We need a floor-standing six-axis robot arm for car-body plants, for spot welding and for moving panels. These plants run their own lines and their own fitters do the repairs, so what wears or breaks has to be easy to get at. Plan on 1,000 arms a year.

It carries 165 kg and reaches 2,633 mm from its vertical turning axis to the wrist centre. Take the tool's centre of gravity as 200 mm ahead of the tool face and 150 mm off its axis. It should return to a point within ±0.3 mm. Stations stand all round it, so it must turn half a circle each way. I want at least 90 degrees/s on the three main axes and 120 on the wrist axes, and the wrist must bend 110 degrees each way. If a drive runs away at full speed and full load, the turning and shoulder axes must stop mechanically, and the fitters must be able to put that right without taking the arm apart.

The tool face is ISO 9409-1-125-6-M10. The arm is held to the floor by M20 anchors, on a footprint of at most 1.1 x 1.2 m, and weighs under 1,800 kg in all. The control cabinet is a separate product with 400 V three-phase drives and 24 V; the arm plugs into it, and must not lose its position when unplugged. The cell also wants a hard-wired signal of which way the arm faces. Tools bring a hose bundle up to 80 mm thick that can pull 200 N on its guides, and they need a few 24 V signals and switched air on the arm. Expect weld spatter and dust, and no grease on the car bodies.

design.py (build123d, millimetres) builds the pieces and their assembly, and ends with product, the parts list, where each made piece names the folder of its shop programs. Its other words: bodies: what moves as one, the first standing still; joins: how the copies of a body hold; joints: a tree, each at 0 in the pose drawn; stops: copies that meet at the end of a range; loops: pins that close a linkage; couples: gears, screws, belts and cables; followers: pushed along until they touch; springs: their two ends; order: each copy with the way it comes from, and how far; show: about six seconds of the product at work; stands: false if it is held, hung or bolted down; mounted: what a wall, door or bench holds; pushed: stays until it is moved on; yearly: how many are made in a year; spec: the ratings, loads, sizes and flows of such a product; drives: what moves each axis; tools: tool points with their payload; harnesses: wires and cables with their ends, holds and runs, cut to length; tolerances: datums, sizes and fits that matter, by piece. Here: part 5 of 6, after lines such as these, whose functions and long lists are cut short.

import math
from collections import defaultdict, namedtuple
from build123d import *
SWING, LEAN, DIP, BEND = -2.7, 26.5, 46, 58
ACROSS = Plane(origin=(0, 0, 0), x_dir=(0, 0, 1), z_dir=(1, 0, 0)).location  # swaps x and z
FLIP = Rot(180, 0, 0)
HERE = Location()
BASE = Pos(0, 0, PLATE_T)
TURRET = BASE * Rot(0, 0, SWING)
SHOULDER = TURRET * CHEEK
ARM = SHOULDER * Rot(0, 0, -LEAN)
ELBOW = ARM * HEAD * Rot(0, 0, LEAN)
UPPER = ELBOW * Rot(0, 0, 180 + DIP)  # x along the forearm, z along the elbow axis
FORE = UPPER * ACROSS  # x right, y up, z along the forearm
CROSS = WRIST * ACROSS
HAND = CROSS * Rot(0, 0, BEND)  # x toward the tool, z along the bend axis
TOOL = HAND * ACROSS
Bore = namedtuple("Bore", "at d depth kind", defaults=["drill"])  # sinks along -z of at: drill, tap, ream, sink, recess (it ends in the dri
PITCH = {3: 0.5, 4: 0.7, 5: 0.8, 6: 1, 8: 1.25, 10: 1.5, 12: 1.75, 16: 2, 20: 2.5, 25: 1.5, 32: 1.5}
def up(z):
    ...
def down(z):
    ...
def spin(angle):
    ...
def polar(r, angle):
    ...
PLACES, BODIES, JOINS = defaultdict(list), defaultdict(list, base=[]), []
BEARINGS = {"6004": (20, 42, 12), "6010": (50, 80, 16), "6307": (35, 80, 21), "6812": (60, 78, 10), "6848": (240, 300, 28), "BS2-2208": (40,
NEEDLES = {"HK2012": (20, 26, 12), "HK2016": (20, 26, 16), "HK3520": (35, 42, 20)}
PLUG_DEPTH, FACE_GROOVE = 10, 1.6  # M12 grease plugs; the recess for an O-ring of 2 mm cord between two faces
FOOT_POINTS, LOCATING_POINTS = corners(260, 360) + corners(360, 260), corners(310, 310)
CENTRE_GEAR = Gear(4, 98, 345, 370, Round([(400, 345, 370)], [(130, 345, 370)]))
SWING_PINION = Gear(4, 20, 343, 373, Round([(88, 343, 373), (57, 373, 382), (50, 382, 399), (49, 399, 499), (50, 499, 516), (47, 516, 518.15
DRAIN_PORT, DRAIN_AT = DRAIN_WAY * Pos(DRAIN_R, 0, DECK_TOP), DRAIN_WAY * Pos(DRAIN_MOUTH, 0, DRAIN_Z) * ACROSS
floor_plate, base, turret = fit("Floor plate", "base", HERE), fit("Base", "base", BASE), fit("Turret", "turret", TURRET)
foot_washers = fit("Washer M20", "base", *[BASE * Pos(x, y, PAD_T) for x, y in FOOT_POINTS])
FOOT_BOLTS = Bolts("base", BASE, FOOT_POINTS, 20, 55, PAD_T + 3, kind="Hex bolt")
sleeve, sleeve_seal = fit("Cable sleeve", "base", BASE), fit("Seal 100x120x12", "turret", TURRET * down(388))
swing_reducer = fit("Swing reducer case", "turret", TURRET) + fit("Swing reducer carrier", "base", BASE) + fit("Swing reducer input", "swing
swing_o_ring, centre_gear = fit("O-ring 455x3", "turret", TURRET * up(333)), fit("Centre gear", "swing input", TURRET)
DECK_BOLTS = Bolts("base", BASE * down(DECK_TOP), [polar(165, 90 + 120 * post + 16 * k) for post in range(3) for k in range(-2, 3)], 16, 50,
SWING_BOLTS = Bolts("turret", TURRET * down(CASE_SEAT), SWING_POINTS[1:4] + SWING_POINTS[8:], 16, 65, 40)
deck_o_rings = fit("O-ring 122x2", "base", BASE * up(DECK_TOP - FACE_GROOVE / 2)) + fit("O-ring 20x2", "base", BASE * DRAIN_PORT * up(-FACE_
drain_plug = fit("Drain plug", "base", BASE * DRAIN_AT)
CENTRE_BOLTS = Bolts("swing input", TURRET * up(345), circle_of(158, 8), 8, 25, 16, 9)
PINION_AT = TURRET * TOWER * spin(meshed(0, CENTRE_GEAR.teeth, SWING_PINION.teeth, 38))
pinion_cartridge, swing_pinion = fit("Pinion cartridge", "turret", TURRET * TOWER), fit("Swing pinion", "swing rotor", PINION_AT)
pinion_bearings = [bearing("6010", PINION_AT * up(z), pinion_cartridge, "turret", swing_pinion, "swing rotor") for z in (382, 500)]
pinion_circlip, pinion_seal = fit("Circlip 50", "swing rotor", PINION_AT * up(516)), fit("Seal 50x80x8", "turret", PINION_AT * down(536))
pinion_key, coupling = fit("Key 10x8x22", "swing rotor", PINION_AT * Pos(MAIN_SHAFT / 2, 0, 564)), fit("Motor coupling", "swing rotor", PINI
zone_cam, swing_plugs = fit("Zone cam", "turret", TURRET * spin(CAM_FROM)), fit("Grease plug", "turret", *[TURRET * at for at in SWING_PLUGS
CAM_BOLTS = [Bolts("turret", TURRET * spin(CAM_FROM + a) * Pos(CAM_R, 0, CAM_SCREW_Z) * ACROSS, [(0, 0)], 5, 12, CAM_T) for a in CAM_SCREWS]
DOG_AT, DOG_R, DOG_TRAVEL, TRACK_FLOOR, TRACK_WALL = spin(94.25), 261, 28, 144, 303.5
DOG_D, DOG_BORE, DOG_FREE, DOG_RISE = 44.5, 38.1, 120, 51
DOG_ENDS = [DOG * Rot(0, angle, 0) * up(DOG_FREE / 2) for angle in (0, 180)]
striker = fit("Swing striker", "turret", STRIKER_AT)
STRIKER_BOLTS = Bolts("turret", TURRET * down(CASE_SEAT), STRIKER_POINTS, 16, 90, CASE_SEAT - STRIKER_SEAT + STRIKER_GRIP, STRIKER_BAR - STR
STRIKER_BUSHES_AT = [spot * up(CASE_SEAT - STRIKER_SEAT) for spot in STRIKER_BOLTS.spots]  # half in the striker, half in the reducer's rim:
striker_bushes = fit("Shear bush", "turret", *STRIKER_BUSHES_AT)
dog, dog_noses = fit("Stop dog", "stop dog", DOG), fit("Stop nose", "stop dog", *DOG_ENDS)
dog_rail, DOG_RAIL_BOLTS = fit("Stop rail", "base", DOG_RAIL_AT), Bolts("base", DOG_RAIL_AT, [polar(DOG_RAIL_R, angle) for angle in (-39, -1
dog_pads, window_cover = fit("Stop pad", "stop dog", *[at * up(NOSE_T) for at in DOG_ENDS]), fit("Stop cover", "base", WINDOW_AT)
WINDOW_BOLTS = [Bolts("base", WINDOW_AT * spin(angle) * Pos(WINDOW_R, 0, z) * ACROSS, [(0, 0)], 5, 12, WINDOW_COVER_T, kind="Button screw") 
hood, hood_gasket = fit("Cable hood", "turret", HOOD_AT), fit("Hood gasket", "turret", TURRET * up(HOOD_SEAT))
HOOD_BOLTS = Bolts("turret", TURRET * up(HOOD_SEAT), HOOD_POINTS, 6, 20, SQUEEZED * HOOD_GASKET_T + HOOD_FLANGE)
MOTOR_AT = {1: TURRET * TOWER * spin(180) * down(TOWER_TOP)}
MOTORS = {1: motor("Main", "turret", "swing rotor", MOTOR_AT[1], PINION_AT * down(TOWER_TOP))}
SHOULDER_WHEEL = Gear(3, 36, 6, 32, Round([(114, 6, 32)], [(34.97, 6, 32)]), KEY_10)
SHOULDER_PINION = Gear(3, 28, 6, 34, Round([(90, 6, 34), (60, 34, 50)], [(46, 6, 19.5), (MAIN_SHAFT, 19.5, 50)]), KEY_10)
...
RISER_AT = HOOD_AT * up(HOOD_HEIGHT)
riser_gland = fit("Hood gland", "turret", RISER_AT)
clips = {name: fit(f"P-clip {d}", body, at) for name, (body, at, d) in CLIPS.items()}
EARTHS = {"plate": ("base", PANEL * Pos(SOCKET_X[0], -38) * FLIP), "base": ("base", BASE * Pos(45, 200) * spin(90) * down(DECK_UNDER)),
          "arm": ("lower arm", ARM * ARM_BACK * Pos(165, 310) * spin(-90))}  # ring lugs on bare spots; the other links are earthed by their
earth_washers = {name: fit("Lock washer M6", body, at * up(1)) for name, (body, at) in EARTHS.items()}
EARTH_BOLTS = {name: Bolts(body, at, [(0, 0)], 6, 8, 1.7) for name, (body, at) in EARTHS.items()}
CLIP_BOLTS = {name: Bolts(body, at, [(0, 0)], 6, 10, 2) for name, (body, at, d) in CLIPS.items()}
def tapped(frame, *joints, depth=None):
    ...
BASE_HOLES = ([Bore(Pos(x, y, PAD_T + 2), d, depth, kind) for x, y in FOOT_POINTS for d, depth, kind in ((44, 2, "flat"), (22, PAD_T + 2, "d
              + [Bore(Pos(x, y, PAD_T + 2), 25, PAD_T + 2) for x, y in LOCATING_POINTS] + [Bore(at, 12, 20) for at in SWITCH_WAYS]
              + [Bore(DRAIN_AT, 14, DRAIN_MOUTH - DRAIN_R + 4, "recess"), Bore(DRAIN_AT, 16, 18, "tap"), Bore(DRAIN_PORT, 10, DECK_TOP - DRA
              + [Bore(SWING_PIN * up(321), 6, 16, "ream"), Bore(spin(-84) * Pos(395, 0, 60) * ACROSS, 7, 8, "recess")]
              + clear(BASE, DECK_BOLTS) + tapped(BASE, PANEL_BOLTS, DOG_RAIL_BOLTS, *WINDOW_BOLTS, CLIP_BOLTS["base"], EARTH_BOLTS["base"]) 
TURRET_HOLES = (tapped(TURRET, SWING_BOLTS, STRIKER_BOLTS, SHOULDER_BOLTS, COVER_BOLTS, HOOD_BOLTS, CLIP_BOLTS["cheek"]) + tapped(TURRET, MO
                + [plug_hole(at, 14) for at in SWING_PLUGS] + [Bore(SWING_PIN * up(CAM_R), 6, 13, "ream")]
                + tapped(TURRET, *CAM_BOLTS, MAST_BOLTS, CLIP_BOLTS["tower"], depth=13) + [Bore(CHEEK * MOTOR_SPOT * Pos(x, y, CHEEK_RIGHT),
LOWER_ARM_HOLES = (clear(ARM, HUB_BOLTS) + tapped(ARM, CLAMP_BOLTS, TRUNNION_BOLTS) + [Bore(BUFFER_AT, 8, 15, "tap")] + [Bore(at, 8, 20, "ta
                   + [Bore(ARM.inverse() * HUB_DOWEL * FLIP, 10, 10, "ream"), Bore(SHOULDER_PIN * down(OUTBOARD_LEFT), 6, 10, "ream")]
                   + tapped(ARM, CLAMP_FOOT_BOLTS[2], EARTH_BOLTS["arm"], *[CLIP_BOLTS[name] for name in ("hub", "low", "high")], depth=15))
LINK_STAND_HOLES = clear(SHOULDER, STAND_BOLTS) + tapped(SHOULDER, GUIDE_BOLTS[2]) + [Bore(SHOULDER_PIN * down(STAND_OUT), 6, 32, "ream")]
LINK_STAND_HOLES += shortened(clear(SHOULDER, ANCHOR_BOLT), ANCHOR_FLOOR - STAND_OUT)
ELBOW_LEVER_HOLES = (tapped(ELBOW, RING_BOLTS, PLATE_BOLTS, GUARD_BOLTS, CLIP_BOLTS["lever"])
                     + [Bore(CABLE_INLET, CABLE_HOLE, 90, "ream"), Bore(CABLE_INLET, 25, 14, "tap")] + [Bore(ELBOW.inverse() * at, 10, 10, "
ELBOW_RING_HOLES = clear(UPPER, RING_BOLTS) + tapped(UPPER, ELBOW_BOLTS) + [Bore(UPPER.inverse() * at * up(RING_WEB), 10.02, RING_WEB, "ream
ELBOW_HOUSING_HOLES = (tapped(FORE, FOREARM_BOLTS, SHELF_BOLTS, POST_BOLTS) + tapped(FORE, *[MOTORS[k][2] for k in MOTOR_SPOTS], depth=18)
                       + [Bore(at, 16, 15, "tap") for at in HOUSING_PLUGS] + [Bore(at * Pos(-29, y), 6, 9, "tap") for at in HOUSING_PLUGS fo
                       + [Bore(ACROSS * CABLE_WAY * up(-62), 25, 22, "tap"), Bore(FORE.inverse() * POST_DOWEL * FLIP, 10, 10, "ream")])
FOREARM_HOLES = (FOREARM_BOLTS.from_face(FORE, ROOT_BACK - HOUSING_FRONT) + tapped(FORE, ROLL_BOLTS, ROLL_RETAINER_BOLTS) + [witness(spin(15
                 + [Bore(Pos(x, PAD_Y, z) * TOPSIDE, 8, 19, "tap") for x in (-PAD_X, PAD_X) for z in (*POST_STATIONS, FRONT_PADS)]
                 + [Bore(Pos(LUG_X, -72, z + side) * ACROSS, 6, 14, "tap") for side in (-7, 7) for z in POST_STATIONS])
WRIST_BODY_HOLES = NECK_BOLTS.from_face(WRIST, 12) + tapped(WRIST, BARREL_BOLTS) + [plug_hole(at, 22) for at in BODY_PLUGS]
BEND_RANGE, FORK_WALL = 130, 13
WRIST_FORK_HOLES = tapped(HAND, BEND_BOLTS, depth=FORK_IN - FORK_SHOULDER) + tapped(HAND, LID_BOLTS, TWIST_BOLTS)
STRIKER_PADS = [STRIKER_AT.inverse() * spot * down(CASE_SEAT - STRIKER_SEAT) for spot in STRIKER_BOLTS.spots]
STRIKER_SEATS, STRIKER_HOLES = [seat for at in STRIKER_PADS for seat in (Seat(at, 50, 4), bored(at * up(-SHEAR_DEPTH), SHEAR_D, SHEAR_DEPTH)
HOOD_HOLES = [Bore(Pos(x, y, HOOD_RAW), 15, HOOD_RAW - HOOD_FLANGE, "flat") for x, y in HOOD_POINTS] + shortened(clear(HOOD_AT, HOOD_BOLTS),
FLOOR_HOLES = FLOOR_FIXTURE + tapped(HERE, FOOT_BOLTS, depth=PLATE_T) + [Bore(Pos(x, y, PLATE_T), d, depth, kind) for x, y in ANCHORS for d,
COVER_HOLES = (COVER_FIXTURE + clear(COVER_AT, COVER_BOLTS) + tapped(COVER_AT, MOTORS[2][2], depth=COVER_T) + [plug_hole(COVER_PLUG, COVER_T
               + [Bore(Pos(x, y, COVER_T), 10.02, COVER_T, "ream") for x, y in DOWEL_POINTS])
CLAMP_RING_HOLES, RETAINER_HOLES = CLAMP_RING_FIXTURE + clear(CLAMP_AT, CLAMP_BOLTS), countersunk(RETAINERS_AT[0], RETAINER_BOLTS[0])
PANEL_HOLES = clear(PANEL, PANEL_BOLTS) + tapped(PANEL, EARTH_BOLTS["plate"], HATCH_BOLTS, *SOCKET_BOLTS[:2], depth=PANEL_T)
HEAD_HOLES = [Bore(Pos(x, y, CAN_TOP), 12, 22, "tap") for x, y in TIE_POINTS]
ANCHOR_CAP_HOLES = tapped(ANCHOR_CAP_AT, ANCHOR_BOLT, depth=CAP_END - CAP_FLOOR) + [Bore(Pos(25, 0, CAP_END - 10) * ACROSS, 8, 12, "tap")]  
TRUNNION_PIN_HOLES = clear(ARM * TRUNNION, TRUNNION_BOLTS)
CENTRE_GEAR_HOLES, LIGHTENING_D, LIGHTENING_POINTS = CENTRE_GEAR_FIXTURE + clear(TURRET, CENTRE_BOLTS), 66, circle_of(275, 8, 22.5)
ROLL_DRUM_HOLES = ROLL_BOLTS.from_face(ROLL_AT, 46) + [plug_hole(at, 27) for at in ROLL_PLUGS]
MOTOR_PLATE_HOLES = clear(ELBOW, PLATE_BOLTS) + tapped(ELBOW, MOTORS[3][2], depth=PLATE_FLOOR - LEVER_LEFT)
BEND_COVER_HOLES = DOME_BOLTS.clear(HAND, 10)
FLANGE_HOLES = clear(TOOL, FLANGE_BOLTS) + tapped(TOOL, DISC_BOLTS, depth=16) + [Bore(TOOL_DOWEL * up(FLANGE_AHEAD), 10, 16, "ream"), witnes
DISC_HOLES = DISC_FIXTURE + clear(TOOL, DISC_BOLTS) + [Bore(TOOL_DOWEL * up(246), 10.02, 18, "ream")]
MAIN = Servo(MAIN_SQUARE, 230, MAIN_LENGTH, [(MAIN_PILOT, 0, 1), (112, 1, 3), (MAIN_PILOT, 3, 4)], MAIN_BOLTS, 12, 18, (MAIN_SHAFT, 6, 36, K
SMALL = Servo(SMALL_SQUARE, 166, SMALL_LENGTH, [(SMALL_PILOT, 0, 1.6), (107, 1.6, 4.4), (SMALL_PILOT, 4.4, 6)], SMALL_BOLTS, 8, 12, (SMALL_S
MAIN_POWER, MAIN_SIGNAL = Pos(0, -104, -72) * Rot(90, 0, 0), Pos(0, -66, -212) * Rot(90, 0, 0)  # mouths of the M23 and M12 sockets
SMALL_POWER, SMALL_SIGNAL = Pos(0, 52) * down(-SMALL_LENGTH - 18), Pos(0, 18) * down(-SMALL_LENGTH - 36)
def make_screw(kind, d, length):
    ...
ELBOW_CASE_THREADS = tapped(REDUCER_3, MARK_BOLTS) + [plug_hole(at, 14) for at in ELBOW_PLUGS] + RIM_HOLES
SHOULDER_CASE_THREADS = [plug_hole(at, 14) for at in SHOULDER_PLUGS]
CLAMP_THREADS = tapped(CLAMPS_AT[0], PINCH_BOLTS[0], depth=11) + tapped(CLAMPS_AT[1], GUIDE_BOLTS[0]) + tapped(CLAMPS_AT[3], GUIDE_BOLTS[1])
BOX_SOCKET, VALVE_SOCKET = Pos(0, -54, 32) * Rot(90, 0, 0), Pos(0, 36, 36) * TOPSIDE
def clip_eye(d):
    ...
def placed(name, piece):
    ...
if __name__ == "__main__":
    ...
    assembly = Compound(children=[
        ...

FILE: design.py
        *placed("Cap screw M16x90", make_screw("Cap screw", 16, 90)),  # Cap screw M16x90
        *placed("Cap screw M16x65", make_screw("Cap screw", 16, 65)),  # Cap screw M16x65
        *placed("Cap screw M16x220", make_screw("Cap screw", 16, 220)),  # Cap screw M16x220
        *placed("Cap screw M20x50", make_screw("Cap screw", 20, 50)),  # Cap screw M20x50
        *placed("Cap screw M3x6", make_screw("Cap screw", 3, 6)),  # Cap screw M3x6
        *placed("Cap screw M4x10", make_screw("Cap screw", 4, 10)),  # Cap screw M4x10
        *placed("Cap screw M4x8", make_screw("Cap screw", 4, 8)),  # Cap screw M4x8
        *placed("Cap screw M5x12", make_screw("Cap screw", 5, 12)),  # Cap screw M5x12
        *placed("Cap screw M5x16", make_screw("Cap screw", 5, 16)),  # Cap screw M5x16
        *placed("Cap screw M5x30", make_screw("Cap screw", 5, 30)),  # Cap screw M5x30
        *placed("Cap screw M6x10", make_screw("Cap screw", 6, 10)),  # Cap screw M6x10
        *placed("Cap screw M6x16", make_screw("Cap screw", 6, 16)),  # Cap screw M6x16
        *placed("Cap screw M6x20", make_screw("Cap screw", 6, 20)),  # Cap screw M6x20
        *placed("Cap screw M6x8", make_screw("Cap screw", 6, 8)),  # Cap screw M6x8
        *placed("Cap screw M8x20", make_screw("Cap screw", 8, 20)),  # Cap screw M8x20
        *placed("Cap screw M8x25", make_screw("Cap screw", 8, 25)),  # Cap screw M8x25
        *placed("Cap screw M8x30", make_screw("Cap screw", 8, 30)),  # Cap screw M8x30
        *placed("Cap screw M8x35", make_screw("Cap screw", 8, 35)),  # Cap screw M8x35
        *placed("Countersunk screw M6x20", make_screw("Countersunk screw", 6, 20)),  # Countersunk screw M6x20
        *placed("Countersunk screw M16x40", make_screw("Countersunk screw", 16, 40)),  # Countersunk screw M16x40
        *placed("Hex bolt M20x55", make_screw("Hex bolt", 20, 55)),  # Hex bolt M20x55
    ])


# ================================================================ parts list
WHITE, BLACK = "#e9ebe4 paint", "#1d1e20 paint"
MADE = {("ductile iron", WHITE): ["Base", "Turret", "Link stand", "Rear link", "Elbow ring", "Elbow housing", "Wrist body", "Wrist fork"],
        ("ductile iron GJS-600", WHITE): ["Lower arm", "Elbow lever"],
        ("aluminium A356", WHITE): ["Forearm", "Cable hood"],  # the forearm is solution-treated and aged to T6 before milling
        ("ductile iron GJS-600", BLACK): ["Swing striker"],
        ("aluminium 6061-T6", WHITE): ["Roll drum", "Bend cover"],
        ("aluminium 6061-T6", "aluminium"): ["Guard tube", "Neck spacer"],
        ("aluminium 1050-H14", "aluminium"): ["Stop buffer"],
        ("aluminium 5052-H32", WHITE): ["Gear case lid"],
        ("aluminium 5052-H32", "aluminium"): ["Zero mark"],
        ("mild steel S235", "#cfcbc6 paint"): ["Floor plate"],
        ("mild steel S235", WHITE): ["Connector plate", "Battery hatch", "Stop cover", "Switch bracket", "Valve shelf"],
        ("mild steel S235", BLACK): ["Shoulder cover", "Zone cam", "Motor guard", "Socket mast", "Rail post", "Cross rail", "Side rail", "Arm rail", "Balancer can"],
        ("mild steel S235", "blackened steel"): ["Link retainer", "Stop dog", "Stop rail"],
        ("structural steel S355", "blackened steel"): ["Bearing clamp ring", "Stop nose"],
        ("stainless spring steel 301", "steel"): ["Elbow shim"],
        ("steel C45", WHITE): ["Motor plate"],
        ("mild steel S235", "zinc steel"): ["Rail plate"],
        ("steel C45", "steel"): ["Cable sleeve", "Pinion cartridge", "Motor coupling", "End washer", "Pivot spacer", "Mitre spacer", "Balancer head", "Balancer foot", "Balancer piston", "Cross cartridge", "Output flange",
                                 "Trunnion sleeve", "Anchor cap"],
        ("steel C45", "bright steel"): ["Tool disc"],
        ("alloy steel 42CrMo4", "steel"): ["Centre gear", "Anchor pin", "Pivot pin", "Pivot end plate", "Trunnion pin", "Shear bush", "Cross shaft"],
        ("hardened shaft steel", "ground steel"): ["Balancer rod", "Roll shaft", "Bend shaft", "Twist shaft"],
        ("case-hardening steel 16MnCr5", "steel"): ["Swing pinion", "Shoulder wheel", "Shoulder pinion", "Roll wheel", "Bend wheel", "Twist wheel", "End pinion", "Middle pinion",
                                                    "Drive gear", "Idler gear", "Driven gear", "Idler pin"],
        ("chrome-silicon spring steel 54SiCr6", "blackened steel"): ["Balancer spring", "Balancer inner spring"],
        ("brass C260", "#6b5230 paint"): ["Warning plate"],
        ("rubber NBR", "black rubber"): ["Gear case gasket", "Shoulder gasket", "Hood gasket", "Stop pad"],
        ("phosphor bronze", "bronze"): ["Steady bush"],
        ("acetal (POM)", "black plastic"): ["Cable liner"],
        ("FR4", "green plastic"): ["Battery board"]}
PIECES = {name: {"folder": name.lower().replace(" ", "_"), "material": material, "finish": finish} for (material, finish), names in MADE.items() for name in names}


def point(at):
    return [round(v, 4) for v in at.position]


def way(at):
    return [round(v, 7) for v in at.z_axis.direction]


def thread(bore, male=False):
    return {"male": male, "d": bore.d, "pitch": PITCH[bore.d], "from": point(bore.at), "to": point(bore.at * up(-bore.depth))}


def buy(name, title, grams, finish="steel", material="steel", female=(), male=()):
    threads = [thread(bore, bore in male) for bore in (*female, *male)]
    PIECES[name] = {"bought": title, "grams": grams, "finish": finish, "material": material} | ({"threads": threads} if threads else {})


RATIO = {"swing": 36.34, "shoulder": 141, "elbow": 171, "roll": 119, "bend": 111, "twist": 81}
for axis, title, parts in [
        ("swing", "hollow, 4900 N m, to order: seats for four shear bushes under the rim", [("case", 70000, ()), ("carrier", 78000, tapped(BASE, DECK_BOLTS)), ("input", 6000, tapped(TURRET, CENTRE_BOLTS, depth=11))]),
        ("shoulder", "4900 N m, tilting 11000 N m, to order: two grease ports in the rim", [("case", 25000, SHOULDER_CASE_THREADS), ("carrier", 31000, tapped(CARRIER_2, HUB_BOLTS)), ("input", 1100, ()), ("seal", 250, ())]),
        ("elbow", "4900 N m, to order: sealed both sides, cable way in one post", [("case", 25000, ELBOW_CASE_THREADS), ("carrier", 30000, ()), ("input", 1900, ()), ("seal", 250, ()), ("back seal", 80, ())]),
        ("roll", "hollow, 1300 N m", [("case", 5200, ()), ("carrier", 8200, tapped(ROLL_AT, NECK_BOLTS)), ("input", 850, ()), ("seal", 50, ())]),
        ("bend", "1100 N m", [("case", 3800, tapped(HAND, DOME_BOLTS)), ("carrier", 5900, ()), ("input", 900, ()), ("seal", 25, ())]),
        ("twist", "650 N m", [("case", 2300, ()), ("carrier", 3100, tapped(TOOL, FLANGE_BOLTS)), ("input", 250, ())])]:
    for part, grams, threads in parts:
        finish = "black rubber" if "seal" in part else "blackened steel" if axis == "shoulder" else "steel"
        buy(f"{axis.title()} reducer {part}", f"cycloidal reducer {RATIO[axis]}:1 with main bearings and output seal, {title}", grams, finish, "rubber" if "seal" in part else "steel", threads)
for size, servo, title, weights in [("Main", MAIN, "4.4 kW, 28.4 N m, 16 A, short shaft", (14500, 5500, 4200, 500)), ("Wrist", SMALL, "1.8 kW, 11.5 N m, 8 A", (5600, 2200, 2200, 300))]:
    for part, grams in zip(("stator", "rotor", "brake", "encoder"), weights):
        buy(f"{size} motor {part}", f"AC servo motor 400 V {title}, 1500 rpm rated, 4000 at most, with 24 V brake and absolute encoder", grams, "steel" if part == "rotor" else "#26282c paint",
            female=[Bore(up(servo.shaft[2]), 8, 20)] * (part == "rotor"))
for size, title, grams in [("6004", "ball bearing", 69), ("6010", "ball bearing", 260), ("6307", "ball bearing", 460), ("6812", "sealed thin section bearing", 105), ("6848", "sealed thin section bearing", 4500),
                           ("BS2-2208", "sealed spherical roller bearing", 570), ("RB25025", "sealed crossed roller bearing", 5000)]:
    for ring, share in (("outer", 0.7), ("inner", 0.3)):
        buy(f"Bearing {size} {ring}", "{} {}, {} x {} x {}".format(title, size, *BEARINGS[size]), round(grams * share), "ground steel", "bearing steel")
for size, grams in zip(NEEDLES, (14, 19, 44)):
    buy(f"Needle bearing {size}", "drawn cup needle bearing {}, {} x {} x {}".format(size, *NEEDLES[size]), grams, "bright steel", "bearing steel")
STANDARDS = {"Cap screw": "ISO4762", "Hex bolt": "ISO4017", "Button screw": "ISO7380", "Countersunk screw": "ISO10642", "Washer": "ISO7089", "Lock nut": "ISO7040", "Dowel": "ISO2338",
             "Stud": "ROD", "O-ring": "ORING"}
for name in PLACES:
    kind, _, size = name.rpartition(" ")
    if kind in STANDARDS:
        PIECES[name] = {"bought": f"{STANDARDS[kind]} {size}"} | ({"finish": "blackened steel"} if kind in ("Cap screw", "Hex bolt", "Washer") else {})
    elif kind == "Key":
        buy(name, f"parallel key DIN6885 A {size}", round(math.prod(map(int, size.split("x"))) * 0.007, 1))
    elif kind == "Seal":
        bore, d, width = map(int, size.split("x"))
        buy(name, f"rotary shaft seal {size}, type A, nbr", round((d * d - bore * bore) * width / 600, 1), "black rubber", "rubber")
    elif kind == "Circlip":
        buy(name, f"shaft circlip DIN 471 {size}", int(size) ** 2 // 250, "blackened steel", "spring steel")
        PIECES[name]["flexible"] = True
    elif kind == "P-clip":
        buy(name, f"cushioned loop clamp for a bundle of {size} mm, M6", int(size), "zinc steel")
PIECES["Tie rod"] = {"bought": f"ROD M12x{TIE_LENGTH}"}
PIECES["Balancer head"]["threads"] = [thread(bore) for bore in HEAD_HOLES]
buy("Large mitre gear", "hardened mitre bevel gear, module 3, 24 teeth, bore 35 finished for a press fit, with keyway", 380)
buy("Small mitre gear", "hardened mitre bevel gear, module 3, 18 teeth, bore 20 finished for a press fit, with keyway", 170)
buy("Lock washer M6", "serrated lock washer DIN 6798 A M6", 0.4, "zinc steel")
buy("Countersunk screw M16x40", "countersunk socket screw ISO 10642 M16 x 40, class 12.9", 79, "blackened steel", male=[Bore(up(-9), 16, 31)])
buy("Plain bush", "wrapped plain bush 35 x 39 x 20, PTFE lined", 35, "bronze")
buy("Rod end housing", "roller-bearing rod end, bore 40, with an M20 shank to order", 950, male=[Bore(up(ROD_END), 20, 30)])
buy("Rod end inner ring", "roller-bearing rod end, bore 40, with an M20 shank to order", 190)
buy("Grease plug", "socket screw plug M12", 7, "zinc steel", male=[Bore(HERE, 12, PLUG_DEPTH)])
buy("Drain plug", "socket screw plug M16", 15, "zinc steel", male=[Bore(HERE, 16, 12)])
buy("Set screw", "socket set screw M5 x 6, flat point", 0.6, "blackened steel", male=[Bore(HERE, 5, 6)])
buy("Wear ring half", "piston guide strip, PTFE-bronze 9.7 x 2.5, cut to half a turn", 15, "bronze", "PTFE")
buy("Bore circlip", "bore circlip DIN 472 42", 5, "blackened steel", "spring steel")
buy("Sealing cap", "rubber-coated end cap 42 x 7", 14, WHITE)
buy("Shim 20x26", "shim ring DIN 988 20 x 26 x 0.5", 0.8)
buy("Shim 35x45", "shim ring DIN 988 35 x 45 x 0.5", 2.4)
PIECES["Bore circlip"]["flexible"] = True
buy("Standoff M3x10", "male-female hexagon standoff M3 x 10 + 6, brass", 2, "brass", "brass", [Bore(up(STANDOFF), 3, 7)], [Bore(HERE, 3, 6)])
buy("Power socket", "heavy-duty bulkhead connector, size 24 B, crimp modules of 500 V, 40, 16 and 10 A", 380, "#9aa0a4 paint", "aluminium")
buy("User socket", "heavy-duty bulkhead connector with two levers and blanked hood, size 10 B, 42 crimp contacts, 250 V 10 A", 340, "#9aa0a4 paint", "aluminium")
buy("Signal socket", "heavy-duty bulkhead connector, size 10 B, 75 crimp contacts, 250 V 10 A", 190, "#9aa0a4 paint", "aluminium")
buy("Elbow socket", "heavy-duty surface-mounted connector, size 10 B, crimp modules: 20 contacts 500 V 16 A, 36 contacts 32 V 4 A, screen clamp", 360, "#9aa0a4 paint", "aluminium")
buy("Rail plug", "ribbed end plug for tube 32 x 3", 5, "black plastic", "HDPE")
buy("Grommet", "push-in cable bushing for a 12 mm hole, bore 6", 2, "black plastic", "PA6")
for name, grams in (("Limit switch", 230), ("Limit switch lever", 40)):
    buy(name, "roller lever limit switch, NC contact, 24 V 3 A, IP67", grams, BLACK, "zinc")
buy("Tube clamp", "flanged tube clamp for 32 mm tube", 330, "aluminium", "aluminium", CLAMP_THREADS)
buy("Guide ring", "hinged hose guide ring 96 with foot", 420, "black plastic", "PA6")
buy("Guide ring with lug", "hinged hose guide ring 96 with side lug", 390, "black plastic", "PA6")
buy("Junction box", "tool signal junction box, 24 V, M12 socket", 600, "#4a4c50 paint", "aluminium")
buy("Valve block", "solenoid valve block, three valves 24 V 2 W, with filter, regulator and pressure switch, 5-pin M12 socket", 1100, BLACK, "aluminium", [EXHAUST_PORT])
buy("Diamond pin", "locating pin 20 long, shank 10 m6, diamond head 9.9, hardened", 11)
buy("Silencer", "exhaust silencer M12", 40, "white plastic", "HDPE", male=[Bore(HERE, 12, 10)])
buy("Cable gland", "cable gland M25 x 1.5 for a bundle of 11 to 17", 60, "nickel", "brass", male=[Bore(HERE, 25, 8)])
buy("Hood gland", "cable gland M32 x 1.5 for a bundle of 18 to 25", 95, "nickel", "brass", male=[Bore(HERE, 32, 8)])
buy("Buffer", "polyurethane buffer 50 x 54 x 22 with M8 stud", 80, "#c8922c plastic", "polyurethane", male=[Bore(HERE, 8, 10)])


# ================================================================ joints and drive trains
def hinge(name, on, moves, at, travel=None):
    return {"name": name, "type": "hinge", "on": on, "moves": moves, "at": point(at), "axis": way(at)} | ({"range": list(travel)} if travel else {})

def couple(follows, drive, ratio, follower, driver, **more):
    return {"follows": follows, "drive": drive, "ratio": ratio, "between": [follower, driver], **more}


# The bare flange clears the whole bend. The tool disc's rim would meet the roll drum at 125 degrees, so the controller's limit is set to 123 each way while it is fitted.
JOINTS = [hinge("swing", "base", "turret", TURRET * up(250), (-180 - SWING, 180 - SWING)),
          hinge("shoulder", "turret", "lower arm", SHOULDER * up(-45), (LEAN_BACK + LEAN, LEAN_AHEAD + LEAN)),
          hinge("lever pivot", "lower arm", "elbow lever", ELBOW * up(-216)),
          hinge("elbow", "elbow lever", "forearm", ELBOW * down(-130), (-120 + DIP, 250 + DIP)),
          hinge("roll", "forearm", "wrist", ROLL_AT * up(43), (-360, 360)),
          hinge("bend", "wrist", "hand", HAND, (-BEND_RANGE - BEND, BEND_RANGE - BEND)),
          hinge("twist", "hand", "flange", TOOL * up(190), (-360, 360)),
          hinge("link pivot", "turret", "rear link", LINK),
          hinge("stop dog", "base", "stop dog", BASE * up(TRACK_FLOOR + DOG_RISE), (-DOG_TRAVEL, DOG_TRAVEL)) | {"lifts_off": True},
          hinge("trunnion", "lower arm", "balancer can", CAN * ACROSS),
          hinge("balancer stroke", "balancer can", "balancer rod", CAN * up(CAN_FLOOR), (-11, 59)) | {"type": "slide"},
          *[hinge(body, on, body, at) for body, on, at in [
              ("swing input", "turret", TURRET * up(270)), ("swing rotor", "turret", PINION_AT * up(450)),
              ("shoulder input", "turret", SHOULDER), ("shoulder rotor", "turret", ROTOR_2 * up(100)), ("elbow rotor", "elbow lever", ELBOW * down(LEVER_LEFT)),
              ("roll shaft", "forearm", FORE * up(87)), ("bend shaft", "wrist", FORE * up(1150)), ("twist shaft", "forearm", FORE * up(-14)),
              *[(f"{name} rotor", "forearm", MOTOR_AT[k]) for k, name in SHAFT_NAMES.items()],
              ("bend input", "wrist", CROSS * up(-100)), ("cross shaft", "hand", HAND * up(54)), ("idler", "hand", HAND * IDLER * up(77)),
              ("layshaft", "hand", HAND * LAYSHAFT * up(54)), ("twist input", "hand", TOOL * up(185))]]]
# The wrist is a differential: the bend rotor turns with roll too, and the twist shaft and its rotor with roll and bend.
COUPLES = [couple("swing input", "swing", -RATIO["swing"], swing_reducer[2], swing_reducer[1], unit=True),
           couple("swing rotor", "swing input", -CENTRE_GEAR.teeth / SWING_PINION.teeth, *swing_pinion, *centre_gear),
           couple("shoulder input", "shoulder", RATIO["shoulder"], shoulder_reducer[2], shoulder_reducer[1], unit=True),
           couple("shoulder rotor", "shoulder input", -SHOULDER_WHEEL.teeth / SHOULDER_PINION.teeth, *shoulder_pinion, *shoulder_wheel),
           couple("elbow rotor", "elbow", RATIO["elbow"], elbow_input[0], elbow_reducer[1], unit=True),
           couple("roll shaft", "roll", -RATIO["roll"], roll_reducer[2], roll_reducer[1], unit=True),
           couple("bend input", "bend", -RATIO["bend"], bend_reducer[2], bend_reducer[0], unit=True),
           couple("bend shaft", "bend input", -1, *bend_mitres),
           couple("twist input", "twist", -RATIO["twist"], twist_reducer[2], twist_reducer[1], unit=True),
           couple("layshaft", "twist input", -1, *cross["layshaft"]["mitre"], twist_mitres[1]),
           couple("idler", "layshaft", -DRIVEN_GEAR.teeth / IDLER_GEAR.teeth, *idler, *cross["layshaft"]["gear"]),
           couple("cross shaft", "idler", -IDLER_GEAR.teeth / DRIVE_GEAR.teeth, *cross["cross shaft"]["gear"], *idler),
           couple("twist shaft", "cross shaft", 1, twist_mitres[0], *cross["cross shaft"]["mitre"]),
           *[couple(f"{name} rotor", f"{name} shaft", -WHEEL_TEETH / PINION_TEETH, pinions[k][0], *wheels[k]) for k, name in SHAFT_NAMES.items()]]
# Torque at the joint: the motor's, times the whole ratio, at an efficiency of 0.82 (main axes) or 0.75 (wrist).
DRIVES = [{"joint": joint, "by": MOTORS[k][0][:2], "rated": rated, "peak": peak, "speed": speed, "brake": True} | more for k, joint, rated, peak, speed, more in [
    (1, "swing", 4100, 10300, 110, {}), (2, "shoulder", 4200, 10500, 110, {}), (3, "elbow", 3950, 9900, 115, {}),
    (4, "roll", 1100, 2750, 140, {}), (5, "bend", 1030, 2550, 155, {"with": "roll"}), (6, "twist", 640, 1600, 260, {"with": "bend"})]]


# ================================================================ order of assembly
def put(names, side=None, travel=60, **more):
    """Copies, or a group built aside, come in from where z of side points."""
    return [{"put": [f"@{names}"] if isinstance(names, str) else names} | ({"from": way(side), "travel": travel} if side else {}) | more]


def put_round(names, side, travel, opening, reach):
    """Brought in sideways from where z of opening points, and then set down along side."""
    return put(names, path=[point(Pos(at.z_axis.direction * length)) for at, length in ((side, travel), (opening, reach))])


def screw(*joints):
    return [step for bolts in joints for step in put(bolts.names, bolts.face, bolts.length + bolts.sink + 2)]


def screw_singly(*joints):
    return [step for bolts in joints for name in bolts.names for step in put([name], bolts.face, bolts.length + bolts.sink + 2)]


def aside(name, *steps):
    return [{"group": name, "steps": sum(steps, [])}]


def mount_motor(k, *steps):
    parts, o_ring, bolts = MOTORS[k]
    return aside(f"motor {k}", put(parts), put(o_ring, MOTOR_AT[k], 80), *steps), put(f"motor {k}", bolts.face, 260) + put(bolts.names, bolts.face, 260)


def fit_earth(name):
    return put(earth_washers[name], EARTHS[name][1], 20) + screw(EARTH_BOLTS[name])


def plug_rails(*ends):
    return [step for k in ends for step in put(rail_plugs[k], RAIL_ENDS[k][2], 20)]


def cross_unit(body):
    at, parts = CROSS_AT[body], cross[body]
    journal = aside(f"{body} journal", put(parts["bearings"][1]), put(parts["shaft"], at * FLIP, 80), put(parts["keys"][1:], at * ACROSS, 30))
    return journal + aside(body, put(parts["cartridge"]), put(f"{body} journal", at, 80), put(parts["bearings"][0], at * FLIP),
                           put(parts["shim"], at * FLIP), put(parts["keys"][:1], at * ACROSS, 30), put(parts["mitre"], at * FLIP))


ABOVE, BELOW, RIGHT, LEFT, AHEAD, BEHIND, REAR = HERE, FLIP, SHOULDER, SHOULDER * FLIP, FORE, FORE * FLIP, TURRET * TOPSIDE
MOTOR_STEPS = {1: mount_motor(1), 2: mount_motor(2, put(shoulder_pinion, LEFT), put(shoulder_washer, LEFT), screw(SHOULDER_END_BOLT)),
               3: mount_motor(3, put(elbow_input, RIGHT), put(ELBOW_END_BOLT.names, RIGHT, 200)),
               **{k: mount_motor(k, put(pinions[k][:1], AHEAD), put(pinions[k][1:], AHEAD), screw(PINION_BOLTS[k])) for k in SHAFT_NAMES}}
ORDER = sum([
    *[group for group, _ in MOTOR_STEPS.values()],
    aside("swing reducer", put(swing_reducer), put(swing_o_ring, ABOVE), put(centre_gear, ABOVE), screw(CENTRE_BOLTS)),
    aside("stop dog", put(dog), *[put([name], at, 20) for name, at in zip(dog_noses + dog_pads, 2 * DOG_ENDS)]),
    aside("base", put(base), put(switch_brackets, ABOVE, 200), *[put(bolts.names, ABOVE, 200) for bolts in BRACKET_BOLTS],
          *[put(grommet, BASE * at, 30) for grommet, at in zip(grommets, SWITCH_WAYS)], put(dog_rail, ABOVE, 130), put(DOG_RAIL_BOLTS.names, ABOVE, 150), put("stop dog", ABOVE, 130),
          put(window_cover, DOG_AT * ACROSS), screw(*WINDOW_BOLTS), put(deck_o_rings, ABOVE, 130), put(drain_plug, BASE * DRAIN_AT, 20)),
    aside("pedestal", put(turret), put(sleeve_seal, BELOW, 150), put("swing reducer", BELOW, 130), screw(SWING_BOLTS), put(striker_bushes, BELOW), put(striker, BELOW, 130), screw(STRIKER_BOLTS), put(zone_cam, BELOW, 120), screw(*CAM_BOLTS),
          put("base", BELOW, 130), screw(DECK_BOLTS), put(sleeve, BELOW, 400), put(swing_plugs, ABOVE, 20)),
    aside("pinion cartridge", put(pinion_cartridge), put(pinion_bearings[0], BELOW), put(swing_pinion, BELOW, 200), put(pinion_bearings[1], ABOVE, 120),
          put(pinion_circlip, ABOVE, 110), put(pinion_seal, ABOVE, 100)),
    aside("shoulder reducer", put(shoulder_reducer), put(shoulder_o_ring, RIGHT), put(shoulder_key, SHOULDER * ACROSS), put(shoulder_wheel, RIGHT), put(cover_bearing, RIGHT),
          *[put([name], REDUCER_2 * at, 15) for name, at in zip(shoulder_plugs, SHOULDER_PLUGS)]),
    aside("balancer head", put(can_head), put(trunnion_bushes[0], LEFT), put(trunnion_bushes[1], RIGHT), put(tie_rods, CAN)),
    aside("balancer foot", put(can_foot), put(rod_bush, CAN * FLIP), put(rod_wiper, CAN)),
    aside("balancer", put(rod), put(piston, CAN * FLIP), screw(PISTON_BOLT), *[put([name], at * ACROSS, 80) for name, at in zip(wear_ring, WEAR_HALVES)],
          put(inner_spring, CAN, 580), put(spring, CAN, 580), put(can_tube, CAN, 610), put("balancer head", CAN * FLIP, 620),
          put("balancer foot", CAN, 120), put(tie_nuts, CAN, 90), put(rod_eye, CAN)),
    aside("lever", put(lever), put(elbow_shim, RIGHT)),
    aside("lower arm", put(lower_arm), put("balancer", ARM * Rot(90, 0, 0), 950, turn={"at": point(CAN), "axis": way(ARM), "angle": CAN_TILT}), put(trunnion_sleeve, RIGHT), put(trunnion_pin, LEFT, 240),
          screw(TRUNNION_BOLTS), put(hub_dowel, RIGHT), put(hub_o_ring, RIGHT), put(elbow_bearing, RIGHT), put(clamp_ring, RIGHT), screw(CLAMP_BOLTS),
          put("lever", LEFT), put(ring_dowels, RIGHT), put(elbow_ring, RIGHT), screw(RING_BOLTS), put(buffer, ARM * BUFFER_AT), put(sign, ARM * SIGN_AT),
          put(liners[:1], ELBOW * CABLE_INLET, 100), put(glands["inlet"], ELBOW * CABLE_INLET), *[put([name], ARM * at, 30) for name, at in zip(buffer_studs + stop_buffers, 2 * BUFFER_SEATS)]),
    aside("stand", put(stand), put(outboard_bearing, RIGHT), put(anchor_pin, RIGHT, 90), put(shear_bushes, RIGHT)),
    aside("rear link", put(rear_link), put(link_bearings[0], RIGHT), put(link_bearings[1], RIGHT), put(retainers, RIGHT), screw(*RETAINER_BOLTS),
          *[put(pivot_pins[body][1:2], at) for body, at in PIN_AT.items()]),
    aside("elbow housing", put(housing), put(post_dowel, LEFT), put(post_o_ring, LEFT), put(tail_bearing, AHEAD, 110), put(housing_plugs, AHEAD), put(glands["outlet"], RIGHT, 20)),
    aside("elbow", put(elbow_reducer), put(elbow_o_ring, LEFT, 140), put(input_seal, LEFT), put(liners[1:], LEFT, 90), *[put([name], REDUCER_3 * at, 15) for name, at in zip(elbow_plugs, ELBOW_PLUGS)],
          put("elbow housing", RIGHT), screw(POST_BOLTS)),
    cross_unit("cross shaft"), cross_unit("layshaft"),
    aside("bend reducer", put(bend_reducer), put(bend_o_ring, RIGHT), put(bend_shims[1:], RIGHT), put(bend_key, BEND_INPUT_AT * ACROSS), put(bend_mitres[1:], RIGHT)),
    aside("twist reducer", put(twist_reducer), put(twist_o_ring, TOOL * FLIP), put(twist_shims[1:], TOOL * FLIP), put(twist_key, TWIST_INPUT_AT * ACROSS), put(twist_mitres[1:], TOOL * FLIP),
          put(twist_circlip, TOOL * FLIP)),
    aside("roll reducer", put(roll_reducer), put(roll_o_ring, BEHIND), put(neck_seal, AHEAD)),
    aside("roll shaft", put(shafts[4]), put(outer_needles, BEHIND), put(outer_seal, BEHIND), put(wheel_circlips[4], BEHIND, 80), put(roll_bearing, BEHIND, 80)),
    aside("roll drum", put(roll_drum), put(drum_seal, AHEAD, 80), *[put([name], ROLL_AT * at, 15) for name, at in zip(roll_plugs, ROLL_PLUGS)]),
    aside("inner shafts", put(shafts[5]), put(steady, AHEAD, 660), *[put([name], FORE * at, 10) for name, at in zip(steady_screws, STEADY_SPOTS)],
          put(inner_needles[0], BEHIND), put(inner_needles[1], AHEAD), put(inner_seals[:1], BEHIND), put(inner_seals[1:], AHEAD),
          put(neck_circlip, AHEAD, 170), put(neck_bearings[0], AHEAD, 170), put(mitre_spacers[:1], AHEAD, 150), put(neck_spacer, AHEAD, 150), put(neck_bearings[1], AHEAD, 100),
          put(mitre_spacers[1:], AHEAD, 80), put(bend_shims[:1], AHEAD), put(shaft_keys[5][1:], RIGHT), put(bend_mitres[:1], AHEAD), put(shafts[6], AHEAD, 1300),
          put(mitre_circlip, AHEAD, 110), put(twist_shims[:1], AHEAD, 110), put(shaft_keys[6][1:], RIGHT, 8), put(twist_mitres[:1], AHEAD, 110), put(pilot_circlips[:1], AHEAD)),
    aside("idler", put(idler), put(idler_needles, RIGHT), put(idler_pin, RIGHT)),
    aside("forearm", put(forearm), put(roll_seal, BEHIND), put("roll shaft", BEHIND, 1010), put(roll_retainer, BEHIND), screw(ROLL_RETAINER_BOLTS), put(shaft_keys[4][:1], RIGHT), put(wheels[4], BEHIND),
          put("roll drum", AHEAD), put(shaft_keys[4][1:], RIGHT, 20), put("roll reducer", AHEAD, 70), screw(ROLL_BOLTS), put("inner shafts", AHEAD, 1130),
          *[put(wheel_circlips[k], BEHIND) + put(shaft_keys[k][:1], RIGHT) + put(wheels[k], BEHIND) for k in (5, 6)],
          put(body_o_rings[:1], AHEAD, 270), put(wrist_body, AHEAD, 270), screw_singly(NECK_BOLTS), put(pilot_bearing, AHEAD), put(pilot_circlips[1:], AHEAD), put(bore_circlip, AHEAD), put(pilot_cap, AHEAD),
          put(body_plugs, FORE * TOPSIDE), put(body_o_rings[1:], LEFT),
          put(fork, TOOL, 200), put("bend reducer", LEFT, 110), screw(BARREL_BOLTS, BEND_BOLTS),
          put(cover_o_ring, LEFT), put(bend_cover, LEFT), screw(DOME_BOLTS), put(fork_bearing, RIGHT),
          *[put(body, RIGHT, 80) for body in cross], put(fork_seal, RIGHT), *[put(parts["gear"], RIGHT) + put(parts["circlip"], RIGHT) for parts in cross.values()],
          put("idler", RIGHT), put(gasket, RIGHT), put(lid, RIGHT), screw(LID_BOLTS), put("twist reducer", TOOL, 80), screw(TWIST_BOLTS), put(fork_plug, HAND * FORK_PLUG, 15),
          put(output_flange, TOOL), screw(FLANGE_BOLTS), put(tool_dowel, TOOL), put(tool_disc, TOOL), screw(DISC_BOLTS)),
    aside("hose rail", put(cross_rail), put(side_rail, CORNER_AT * Rot(90, 0, 0)), put(tube_clamps[0], RIGHT, 220), put(tube_clamps[1], CORNER_AT * Rot(90, 0, 0), 240), screw(*PINCH_BOLTS[:2]), plug_rails(0, 1)),
    aside("arm rail", put(arm_rail), put(tube_clamps[2], ARM_RAIL_AT * ACROSS, 400), put(tube_clamps[3], ARM_RAIL_AT * ACROSS, 110), screw(*PINCH_BOLTS[2:]), plug_rails(2, 3)),
    aside("motor plate", put(motor_plate), put(guard_tube, RIGHT)),
    aside("connector plate", put(panel), fit_earth("plate"), put(sockets[0] + sockets[1], PANEL), screw(*SOCKET_BOLTS[:2])),
    aside("battery hatch", put(hatch), put(standoffs, BOARD_AT), put(board, BOARD_AT), screw(BOARD_BOLTS)),
    put("pedestal"),  # on trestles: the base stays open below until it is wired
    put_round(hood_gasket, ABOVE, 2, REAR, 300), put_round(hood, ABOVE, 2, REAR, 300), screw(HOOD_BOLTS), put(riser_gland, ABOVE, 20),
    put("pinion cartridge", ABOVE, 280), put(pinion_key, PINION_AT * ACROSS, 10), put(coupling, ABOVE, 70), MOTOR_STEPS[1][1],
    put("shoulder reducer", LEFT, 80), screw(SHOULDER_BOLTS), put(cover_dowels, RIGHT), put(cover_gasket, RIGHT), put(gear_cover, RIGHT), screw(COVER_BOLTS), put(cover_plug, RIGHT, 20), MOTOR_STEPS[2][1],
    put("lower arm", LEFT, 14), screw(HUB_BOLTS), put("stand", LEFT, 180), screw(STAND_BOLTS),
    put_round(anchor_cap, RIGHT, 11, ANCHOR_CAP_AT * ACROSS, 290), screw(ANCHOR_BOLT),
    put("rear link", LINK * ACROSS, 150),

    *[put_round(pivot_pins[body][:1], at * FLIP, 85, REAR, 400) + put(pivot_pins[body][2:], at) + screw(PIN_BOLTS[body]) for body, at in PIN_AT.items()],
    put("elbow", RIGHT, 150), screw(ELBOW_BOLTS), put(zero_mark, MARK_AT), screw(MARK_BOLTS),
    put(forearm_o_ring, AHEAD), put("forearm", AHEAD, 110), *[put([name], AHEAD, 110) for name in root_washers + FOREARM_BOLTS.names], *[MOTOR_STEPS[k][1] for k in SHAFT_NAMES],
    put(shelf, RIGHT), screw(SHELF_BOLTS), put(junction_box, BOX_AT), screw(BOX_BOLTS), put(valve, VALVE_AT), screw(VALVE_BOLTS), put(silencer, LEFT, 15),
    put("motor plate", LEFT, 130), screw(PLATE_BOLTS), MOTOR_STEPS[3][1],
    *[put(names, at * FLIP) for *names, at in zip(switches, switch_levers, SWITCH_AT)], screw(*SWITCH_BOLTS),
    put(mast, ABOVE), screw_singly(MAST_BOLTS), put(sockets[2], SOCKET_AT[2]), screw(SOCKET_BOLTS[2]),
    put(post_studs, RAIL_PLATE_AT), put(rail_posts, RAIL_PLATE_AT), put(rail_plate, RAIL_PLATE_AT), screw(RAIL_PLATE_BOLTS), put("hose rail", RAIL_PLATE_AT), put("arm rail", LEFT),
    screw(*CLAMP_FOOT_BOLTS.values()), *[put(ring, at) for ring, at in zip(guide_rings, RINGS_AT)], screw(*GUIDE_BOLTS),
    put(motor_guard, LEFT), screw(GUARD_BOLTS), put(lug_ring, LUG_RING_AT), screw(LUG_BOLTS),
    put(elbow_socket, ELBOW_SOCKET_AT), screw(ELBOW_SOCKET_BOLTS), *[put(clips[name], at, 25) for name, (_, at, _) in CLIPS.items()],
    *[put_round(bolts.names, bolts.face, 40, REAR, 500) if name == "cheek" else screw(bolts) for name, bolts in CLIP_BOLTS.items()], fit_earth("base"), fit_earth("arm"),
    put("connector plate", PANEL), screw(PANEL_BOLTS), put("battery hatch", PANEL), screw(HATCH_BOLTS),
    put(floor_plate, BELOW), *[put_round([name], ABOVE, 60, BASE * Plane((0, 0, 0), z_dir=(*p, 0)).location, 250) for name, p in zip(foot_washers + FOOT_BOLTS.names, 2 * FOOT_POINTS)]], [])

# ================================================================ wiring
# The controller stands in a cabinet of its own. The main harness runs from the two sockets in the base to motors 1 to 3 and the elbow socket; the wrist harness goes on from there.
# Both are made and tested on the bench. The main harness is threaded down through the cable hood, and its crimped contacts are then snapped into the base's inserts.
# The wrist harness's plug goes on after threading too; that harness is changed by taking off motor 3 and its plate.
# Power socket: 400 V three-phase from six servo amplifiers (16 A, 40 A peak, for motors 1 to 3; 8 A, 20 A peak, for 4 to 6), and 24 V, 1 A from a brake output for each motor.
#   Fuses, breaker and stop button are in the cabinet; the button drops the amplifiers' contactor, and with it the brakes.
# Signal socket: 5 V, 0.15 A, a data pair and the screen for each encoder; 24 V for the zone switches, the turret's user socket, the junction box and the valve block.
#   The block gets its air from the tool's hose package, which comes with the tool and is not fitted.
# Battery board: a fused 3.6 V cell feeds each encoder through a pair of its own, also with the sockets unplugged; it comes out with its hatch, and is changed with the controller on.
# All wires and jackets are of 600 V grade, and a closed sheath covers them outside the castings. In the swing sleeve, the cable hood and the elbow's chamber they lie loose and greased, so that each flexes by itself.
def spots(frame, *points):
    return [point(frame * Pos(*p)) for p in points]


def plug(on, by, at, leave=None, **more):
    angled = {"exit": way(leave), "row": point(Pos(at.z_axis.direction.cross(leave.z_axis.direction)))} if leave else {}
    return {"on": on, "by": by, "at": point(at), "out": way(at), "row": way(at * ACROSS)} | angled | more


def hold(at, *by):
    return {"at": point(at), "along": way(at)} | ({"by": by[0]} if by else {})


def harness(name, after, runs, wires, cables):
    stations = [station for _, via in runs for station in via if isinstance(station, str)]
    return {"name": name, "after": after, "ends": {key: end for key, end in ENDS.items() if key in stations}, "holds": {key: at for key, at in HOLDS.items() if key in stations},
            "runs": [{"via": via, "cover": cover} if cover else via for cover, via in runs], "wires": wires, "cables": cables}


M23_PINS = (1, 2, 6, 3, 4, 5)  # U, V, W, earth, brake and return on the standard M23 power insert, 5 + PE: its third place is the leading earth contact


def motor_wires(k, first, last):
    """first and last: an end, and the number of the pin before this motor's."""
    size, amps = ("4 mm2", 16) if k <= 3 else ("1.5 mm2", 8)
    cores = [(f"U{k}", size, "red", amps), (f"V{k}", size, "white", amps), (f"W{k}", size, "black", amps), ("PE", size, "green-yellow", 0),
             (f"BRAKE{k}", "AWG22", "yellow", 1), (f"BRAKE{k}_RETURN", "AWG22", "grey", 1)]
    return [[net, *[f"{end}.{M23_PINS[n] if end.startswith('motor') else before + n + 1}" for end, before in (first, last)], f"{size} PTFE flex 600 V {colour}", load]
            for n, (net, size, colour, load) in enumerate(cores)]


def encoder_cores(k):
    return [(f"SUPPLY{k}", "red 0.25 mm2", 0.15), (f"SUPPLY{k}_RETURN", "black 0.25 mm2", 0.15), (f"DATA{k}A", "white", 0.05), (f"DATA{k}B", "brown", 0.05), (f"SCREEN{k}", "grey", 0),
            (f"BAT{k}", "orange", 0.01), (f"BAT{k}_RETURN", "blue", 0.01)]


def cable(kind, d, cores, first, last):
    return {"kind": f"{kind} robot cable 600 V", "d": d, "from": first[0], "to": last[0],
            "cores": [[net, str(first[1] + pin), str(last[1] + pin), colour, amps] for pin, (net, colour, amps) in enumerate(cores, 1)]}


def encoder_cable(k, first, last):
    """Three twisted pairs, and the screen's drain wire."""
    return cable("3x2x0.14 screened", 5, encoder_cores(k), first, last)


# The valves' three coils and the pressure switch share the supply, and each has a line of its own to the cabinet
CONTROL_LINES = {"box": ["TOOL1", "TOOL_RETURN", "TOOL2"], "valve": ["VALVE1", "VALVE2", "VALVE3", "PRESSURE"]}
ELBOW_POWER_PINS = 20  # the elbow socket's power module; all signals lie in the module after it


def control_cable(name, first, last):
    nets = ["+24V", *CONTROL_LINES.get(name, [name.upper().replace(" ", "")])]
    return cable(f"{len(nets)}x0.14", {2: 3.5, 4: 3.9, 5: 4.2}[len(nets)], [(net, colour, 0.3) for net, colour in zip(nets, ("brown", "white", "blue", "black", "grey"))], first, last)


LEADS = {1: TURRET * ACROSS, 2: RIGHT, 3: ELBOW * spin(-30) * ACROSS, 4: FORE * Rot(90, 0, 0), 5: LEFT, 6: FORE * TOPSIDE}
ENDS = {name: plug(on[0], f"heavy-duty {pins}", at * down(-8), drawn=socket[0], amps=amps, keyed="coding pins")
        for name, on, pins, amps, socket, at in zip(("power", "signal", "user"), (panel, panel, mast), (40, 75, 42), (40, 10, 10), sockets, SOCKET_AT)}
ENDS |= {"battery": {"board": board[0], "ref": "J1"}, "foot": {"by": "strip"} | hold(BASE * Pos(0, 300, 108) * TOPSIDE),
         "elbow socket": plug(*motor_guard, "heavy-duty 56", ELBOW_SOCKET_AT * ELBOW_SOCKET_ENTRY, drawn=elbow_socket[0], amps=16),
         "elbow plug": plug(*elbow_socket, "heavy-duty 56", ELBOW_SOCKET_AT * up(ELBOW_SOCKET_TOP), ELBOW_SOCKET_AT * TOPSIDE, amps=16, fitted_in_place=True, after=ELBOW_SOCKET_BOLTS.names[-1]),
         "box": plug(*junction_box, "M12 4", BOX_AT * BOX_SOCKET), "valve": plug(*valve, "M12 5", VALVE_AT * VALVE_SOCKET, LEFT, keyed="B-coded")}
for name in ("power", "signal", "battery"):
    ENDS[name]["fitted_in_place"] = True
MAIN_WIRES, MAIN_CABLES, WRIST_WIRES, WRIST_CABLES = [], [], [], []
for pin, (name, (_, at)) in enumerate(EARTHS.items(), 37):
    ENDS[f"{name} earth"] = {"on": earth_washers[name][0], "by": "ring M6", "at": point(at), "out": way(at * ACROSS), "row": way(at)}
    MAIN_WIRES.append(["PE", f"power.{pin}", f"{name} earth", "4 mm2 PTFE flex 600 V green-yellow", 0])
for k, (parts, _, _) in MOTORS.items():
    holder, power, signal = (parts[0], MAIN_POWER, MAIN_SIGNAL) if k <= 3 else (parts[2], SMALL_POWER, SMALL_SIGNAL)
    ENDS[f"motor {k}"] = plug(holder, "M23 6", MOTOR_AT[k] * power, LEADS[k], keyed=f"coding {k}")
    ENDS[f"encoder {k}"] = plug(parts[3], "M12 8", MOTOR_AT[k] * signal, LEADS[k], keyed=f"tied to the lead of motor {k}")
    to_motor, to_encoder = (f"motor {k}", 0), (f"encoder {k}", 0)
    if k in SHAFT_NAMES:
        WRIST_WIRES += motor_wires(k, ("elbow plug", 6 * (k - 4)), to_motor)
        WRIST_CABLES.append(encoder_cable(k, ("elbow plug", ELBOW_POWER_PINS + 7 * (k - 4)), to_encoder))
        to_motor, to_encoder = ("elbow socket", 6 * (k - 4)), ("elbow socket", ELBOW_POWER_PINS + 7 * (k - 4))
    MAIN_WIRES += motor_wires(k, ("power", 6 * (k - 1)), to_motor)
    MAIN_CABLES.append(encoder_cable(k, ("foot", 7 * (k - 1)), to_encoder))
    sources = [f"signal.{5 * (k - 1) + pin}" for pin in range(1, 6)] + [f"battery.{k}", f"battery.{k + 6}"]  # the jacket ends in the base, and the cores part
    for pin, (source, (net, colour, amps)) in enumerate(zip(sources, encoder_cores(k)), 1):
        MAIN_WIRES.append(["0V>" * (pin == 7) + net, source, f"foot.{7 * (k - 1) + pin}", f"AWG24 PTFE flex 600 V {colour.split()[0]}", amps])
for k, (switch, at) in enumerate(zip(switches, SWITCH_AT), 1):
    ENDS[f"zone {k}"] = plug(switch, "screw", at * SWITCH_OUTLET)
MAIN_CABLES += [control_cable(name, ("signal", before), (name, 0)) for name, before in (("zone 1", 30), ("zone 2", 32), ("user", 34))]
for name, at_base, at_elbow in (("valve", 36, 41), ("box", 41, 46)):
    MAIN_CABLES.append(control_cable(name, ("signal", at_base), ("elbow socket", at_elbow)))
    WRIST_CABLES.append(control_cable(name, ("elbow plug", at_elbow), (name, 0)))

HOLDS = {name: hold(at * clip_eye(d), *clips[name]) for name, (body, at, d) in CLIPS.items()} | {name: hold(at * up(14), *glands[name]) for name, (body, at) in GLANDS.items()}
HOLDS |= {"riser": hold(RISER_AT * up(14), *riser_gland), "table": hold(RISER_AT * up(64)), "motors": hold(CLIPS["tower"][1] * clip_eye(16) * up(50)),
          "elbow": hold(CLIPS["lever"][1] * clip_eye(20) * Pos(-65, 0, -65) * Rot(0, 90, 0)), "wrist": hold(FORE * Pos(0, 21, -160)), "conduit": hold(FORE * Pos(202, 62, -150) * Rot(-10, -20, 0))}
# Three turns round the guard tube, which wind in by one turn over the elbow's range
COIL = [(*polar(r, angle), z) for r, angle, z in [(110, 35, -270), (64, 5, -271), *[(75 if k < 21 else 66, -45 * (k + 1), -272 + 2.5 * k) for k in range(22)]]]
MAIN_RUNS = [  # cover, then the way with its free lengths
    *[("braid", [end, length, "foot"]) for end, length in (("power", 245), ("signal", 265), ("battery", 290), ("plate earth", 280))],
    ("sleeve", ["foot", 110, "base earth"]),
    ("sleeve", ["low", 135, "arm earth"]),
    (None, ["zone 1", 910, *spots(BASE * SWITCH_WAYS[0], (0, 0, 25), (0, 0, -40), (0, 0, -220)), *spots(BASE, (-90, 120, 40), (-35, 250, 80)), "foot"]),
    (None, ["zone 2", 870, *spots(BASE * SWITCH_WAYS[1], (0, 0, 25), (0, 0, -40), (0, 0, -220)), *spots(BASE, (90, 120, 40), (35, 250, 80)), "foot"]),
    (None, ["foot", 71, "base", 900, *spots(BASE, (0, 140, 60), (0, 50, 45), (0, 0, 120), (0, 0, 400)), "riser"]),
    ("sleeve", ["riser", 50.5, "table", 255, *spots(SHOULDER, (272, 100, 0), (262, 150, -38)), "cheek"]),
    ("sleeve", ["table", 345, *spots(TURRET, (55, -5, 712), (170, -19, 640)), "tower", 50.5, "motors"]),
    ("sleeve", ["motors", 455, *spots(TURRET, (400, 0, 700), (370, 0, 790), (310, 0, 730)), "motor 1"]),
    ("conduit 12", ["motors", 490, *spots(TURRET, (410, 30, 720), (372, 60, 840)), "encoder 1"]),
    ("blue conduit 12", ["motors", 540, *spots(TURRET, (400, -60, 690), (390, -140, 720), (333, -200, 668), (202, -229, 620)), "motor 2"]),
    (None, ["motors", 365, *spots(TURRET, (385, -70, 650), (350, -170, 650)), "encoder 2"]),
    (None, ["motors", 555, *spots(TURRET, (350, 60, 640), (290, 250, 700), (215, 290, 840)), "user"]),
    ("sleeve", ["cheek", 620, *spots(SHOULDER, (284, -20, -72), (280, -125, -125), (235, -20, -175)), "hub", 176, "low", 215, "high"]),  # the bight hangs behind the arm, left of the forearm's plane
    ("sleeve", ["high", 950, *spots(ELBOW, (60, -330, -215), (240, -240, -210), (300, -30, -210), (215, 115, -215)), "lever", 104, "elbow"]),
    *[("sleeve", ["elbow", length, end]) for end, length in (("motor 3", 150), ("encoder 3", 280), ("elbow socket", 290))]]
WRIST_RUNS = [
    ("sleeve", ["elbow plug", 410, *spots(ELBOW, (245, 20, -405), (262, 120, -345), (225, 152, -282)), "inlet"]),
    (None, ["inlet", 1600, *spots(ELBOW, *COIL), *spots(UPPER * CABLE_WAY, (0, 0, -170)), "outlet"]),
    ("sleeve", ["outlet", 130, "wrist"]),
    *[(cover, ["wrist", length, f"{part} {k}"]) for part, cover, lengths in (("motor", "sleeve", (110, 170, 115)), ("encoder", None, (110, 145, 135))) for k, length in zip(SHAFT_NAMES, lengths)],
    (None, ["wrist", 435, *spots(FORE, (100, 50, -250), (250, 20, -190)), "valve"]),
    (None, ["wrist", 310, *spots(FORE, (60, 45, -235), (190, 55, -215)), "conduit"]),
    ("conduit 16", ["conduit", 545, *spots(FORE, (175, 80, -82), (156, 92, 32), (156, 90, 124), (189, 70, 184), (248, 40, 190)), "box"])]
HARNESSES = [harness("Wrist harness", VALVE_BOLTS.names[-1], WRIST_RUNS, WRIST_WIRES, WRIST_CABLES), harness("Main harness", *clips["lever"], MAIN_RUNS, MAIN_WIRES, MAIN_CABLES)]
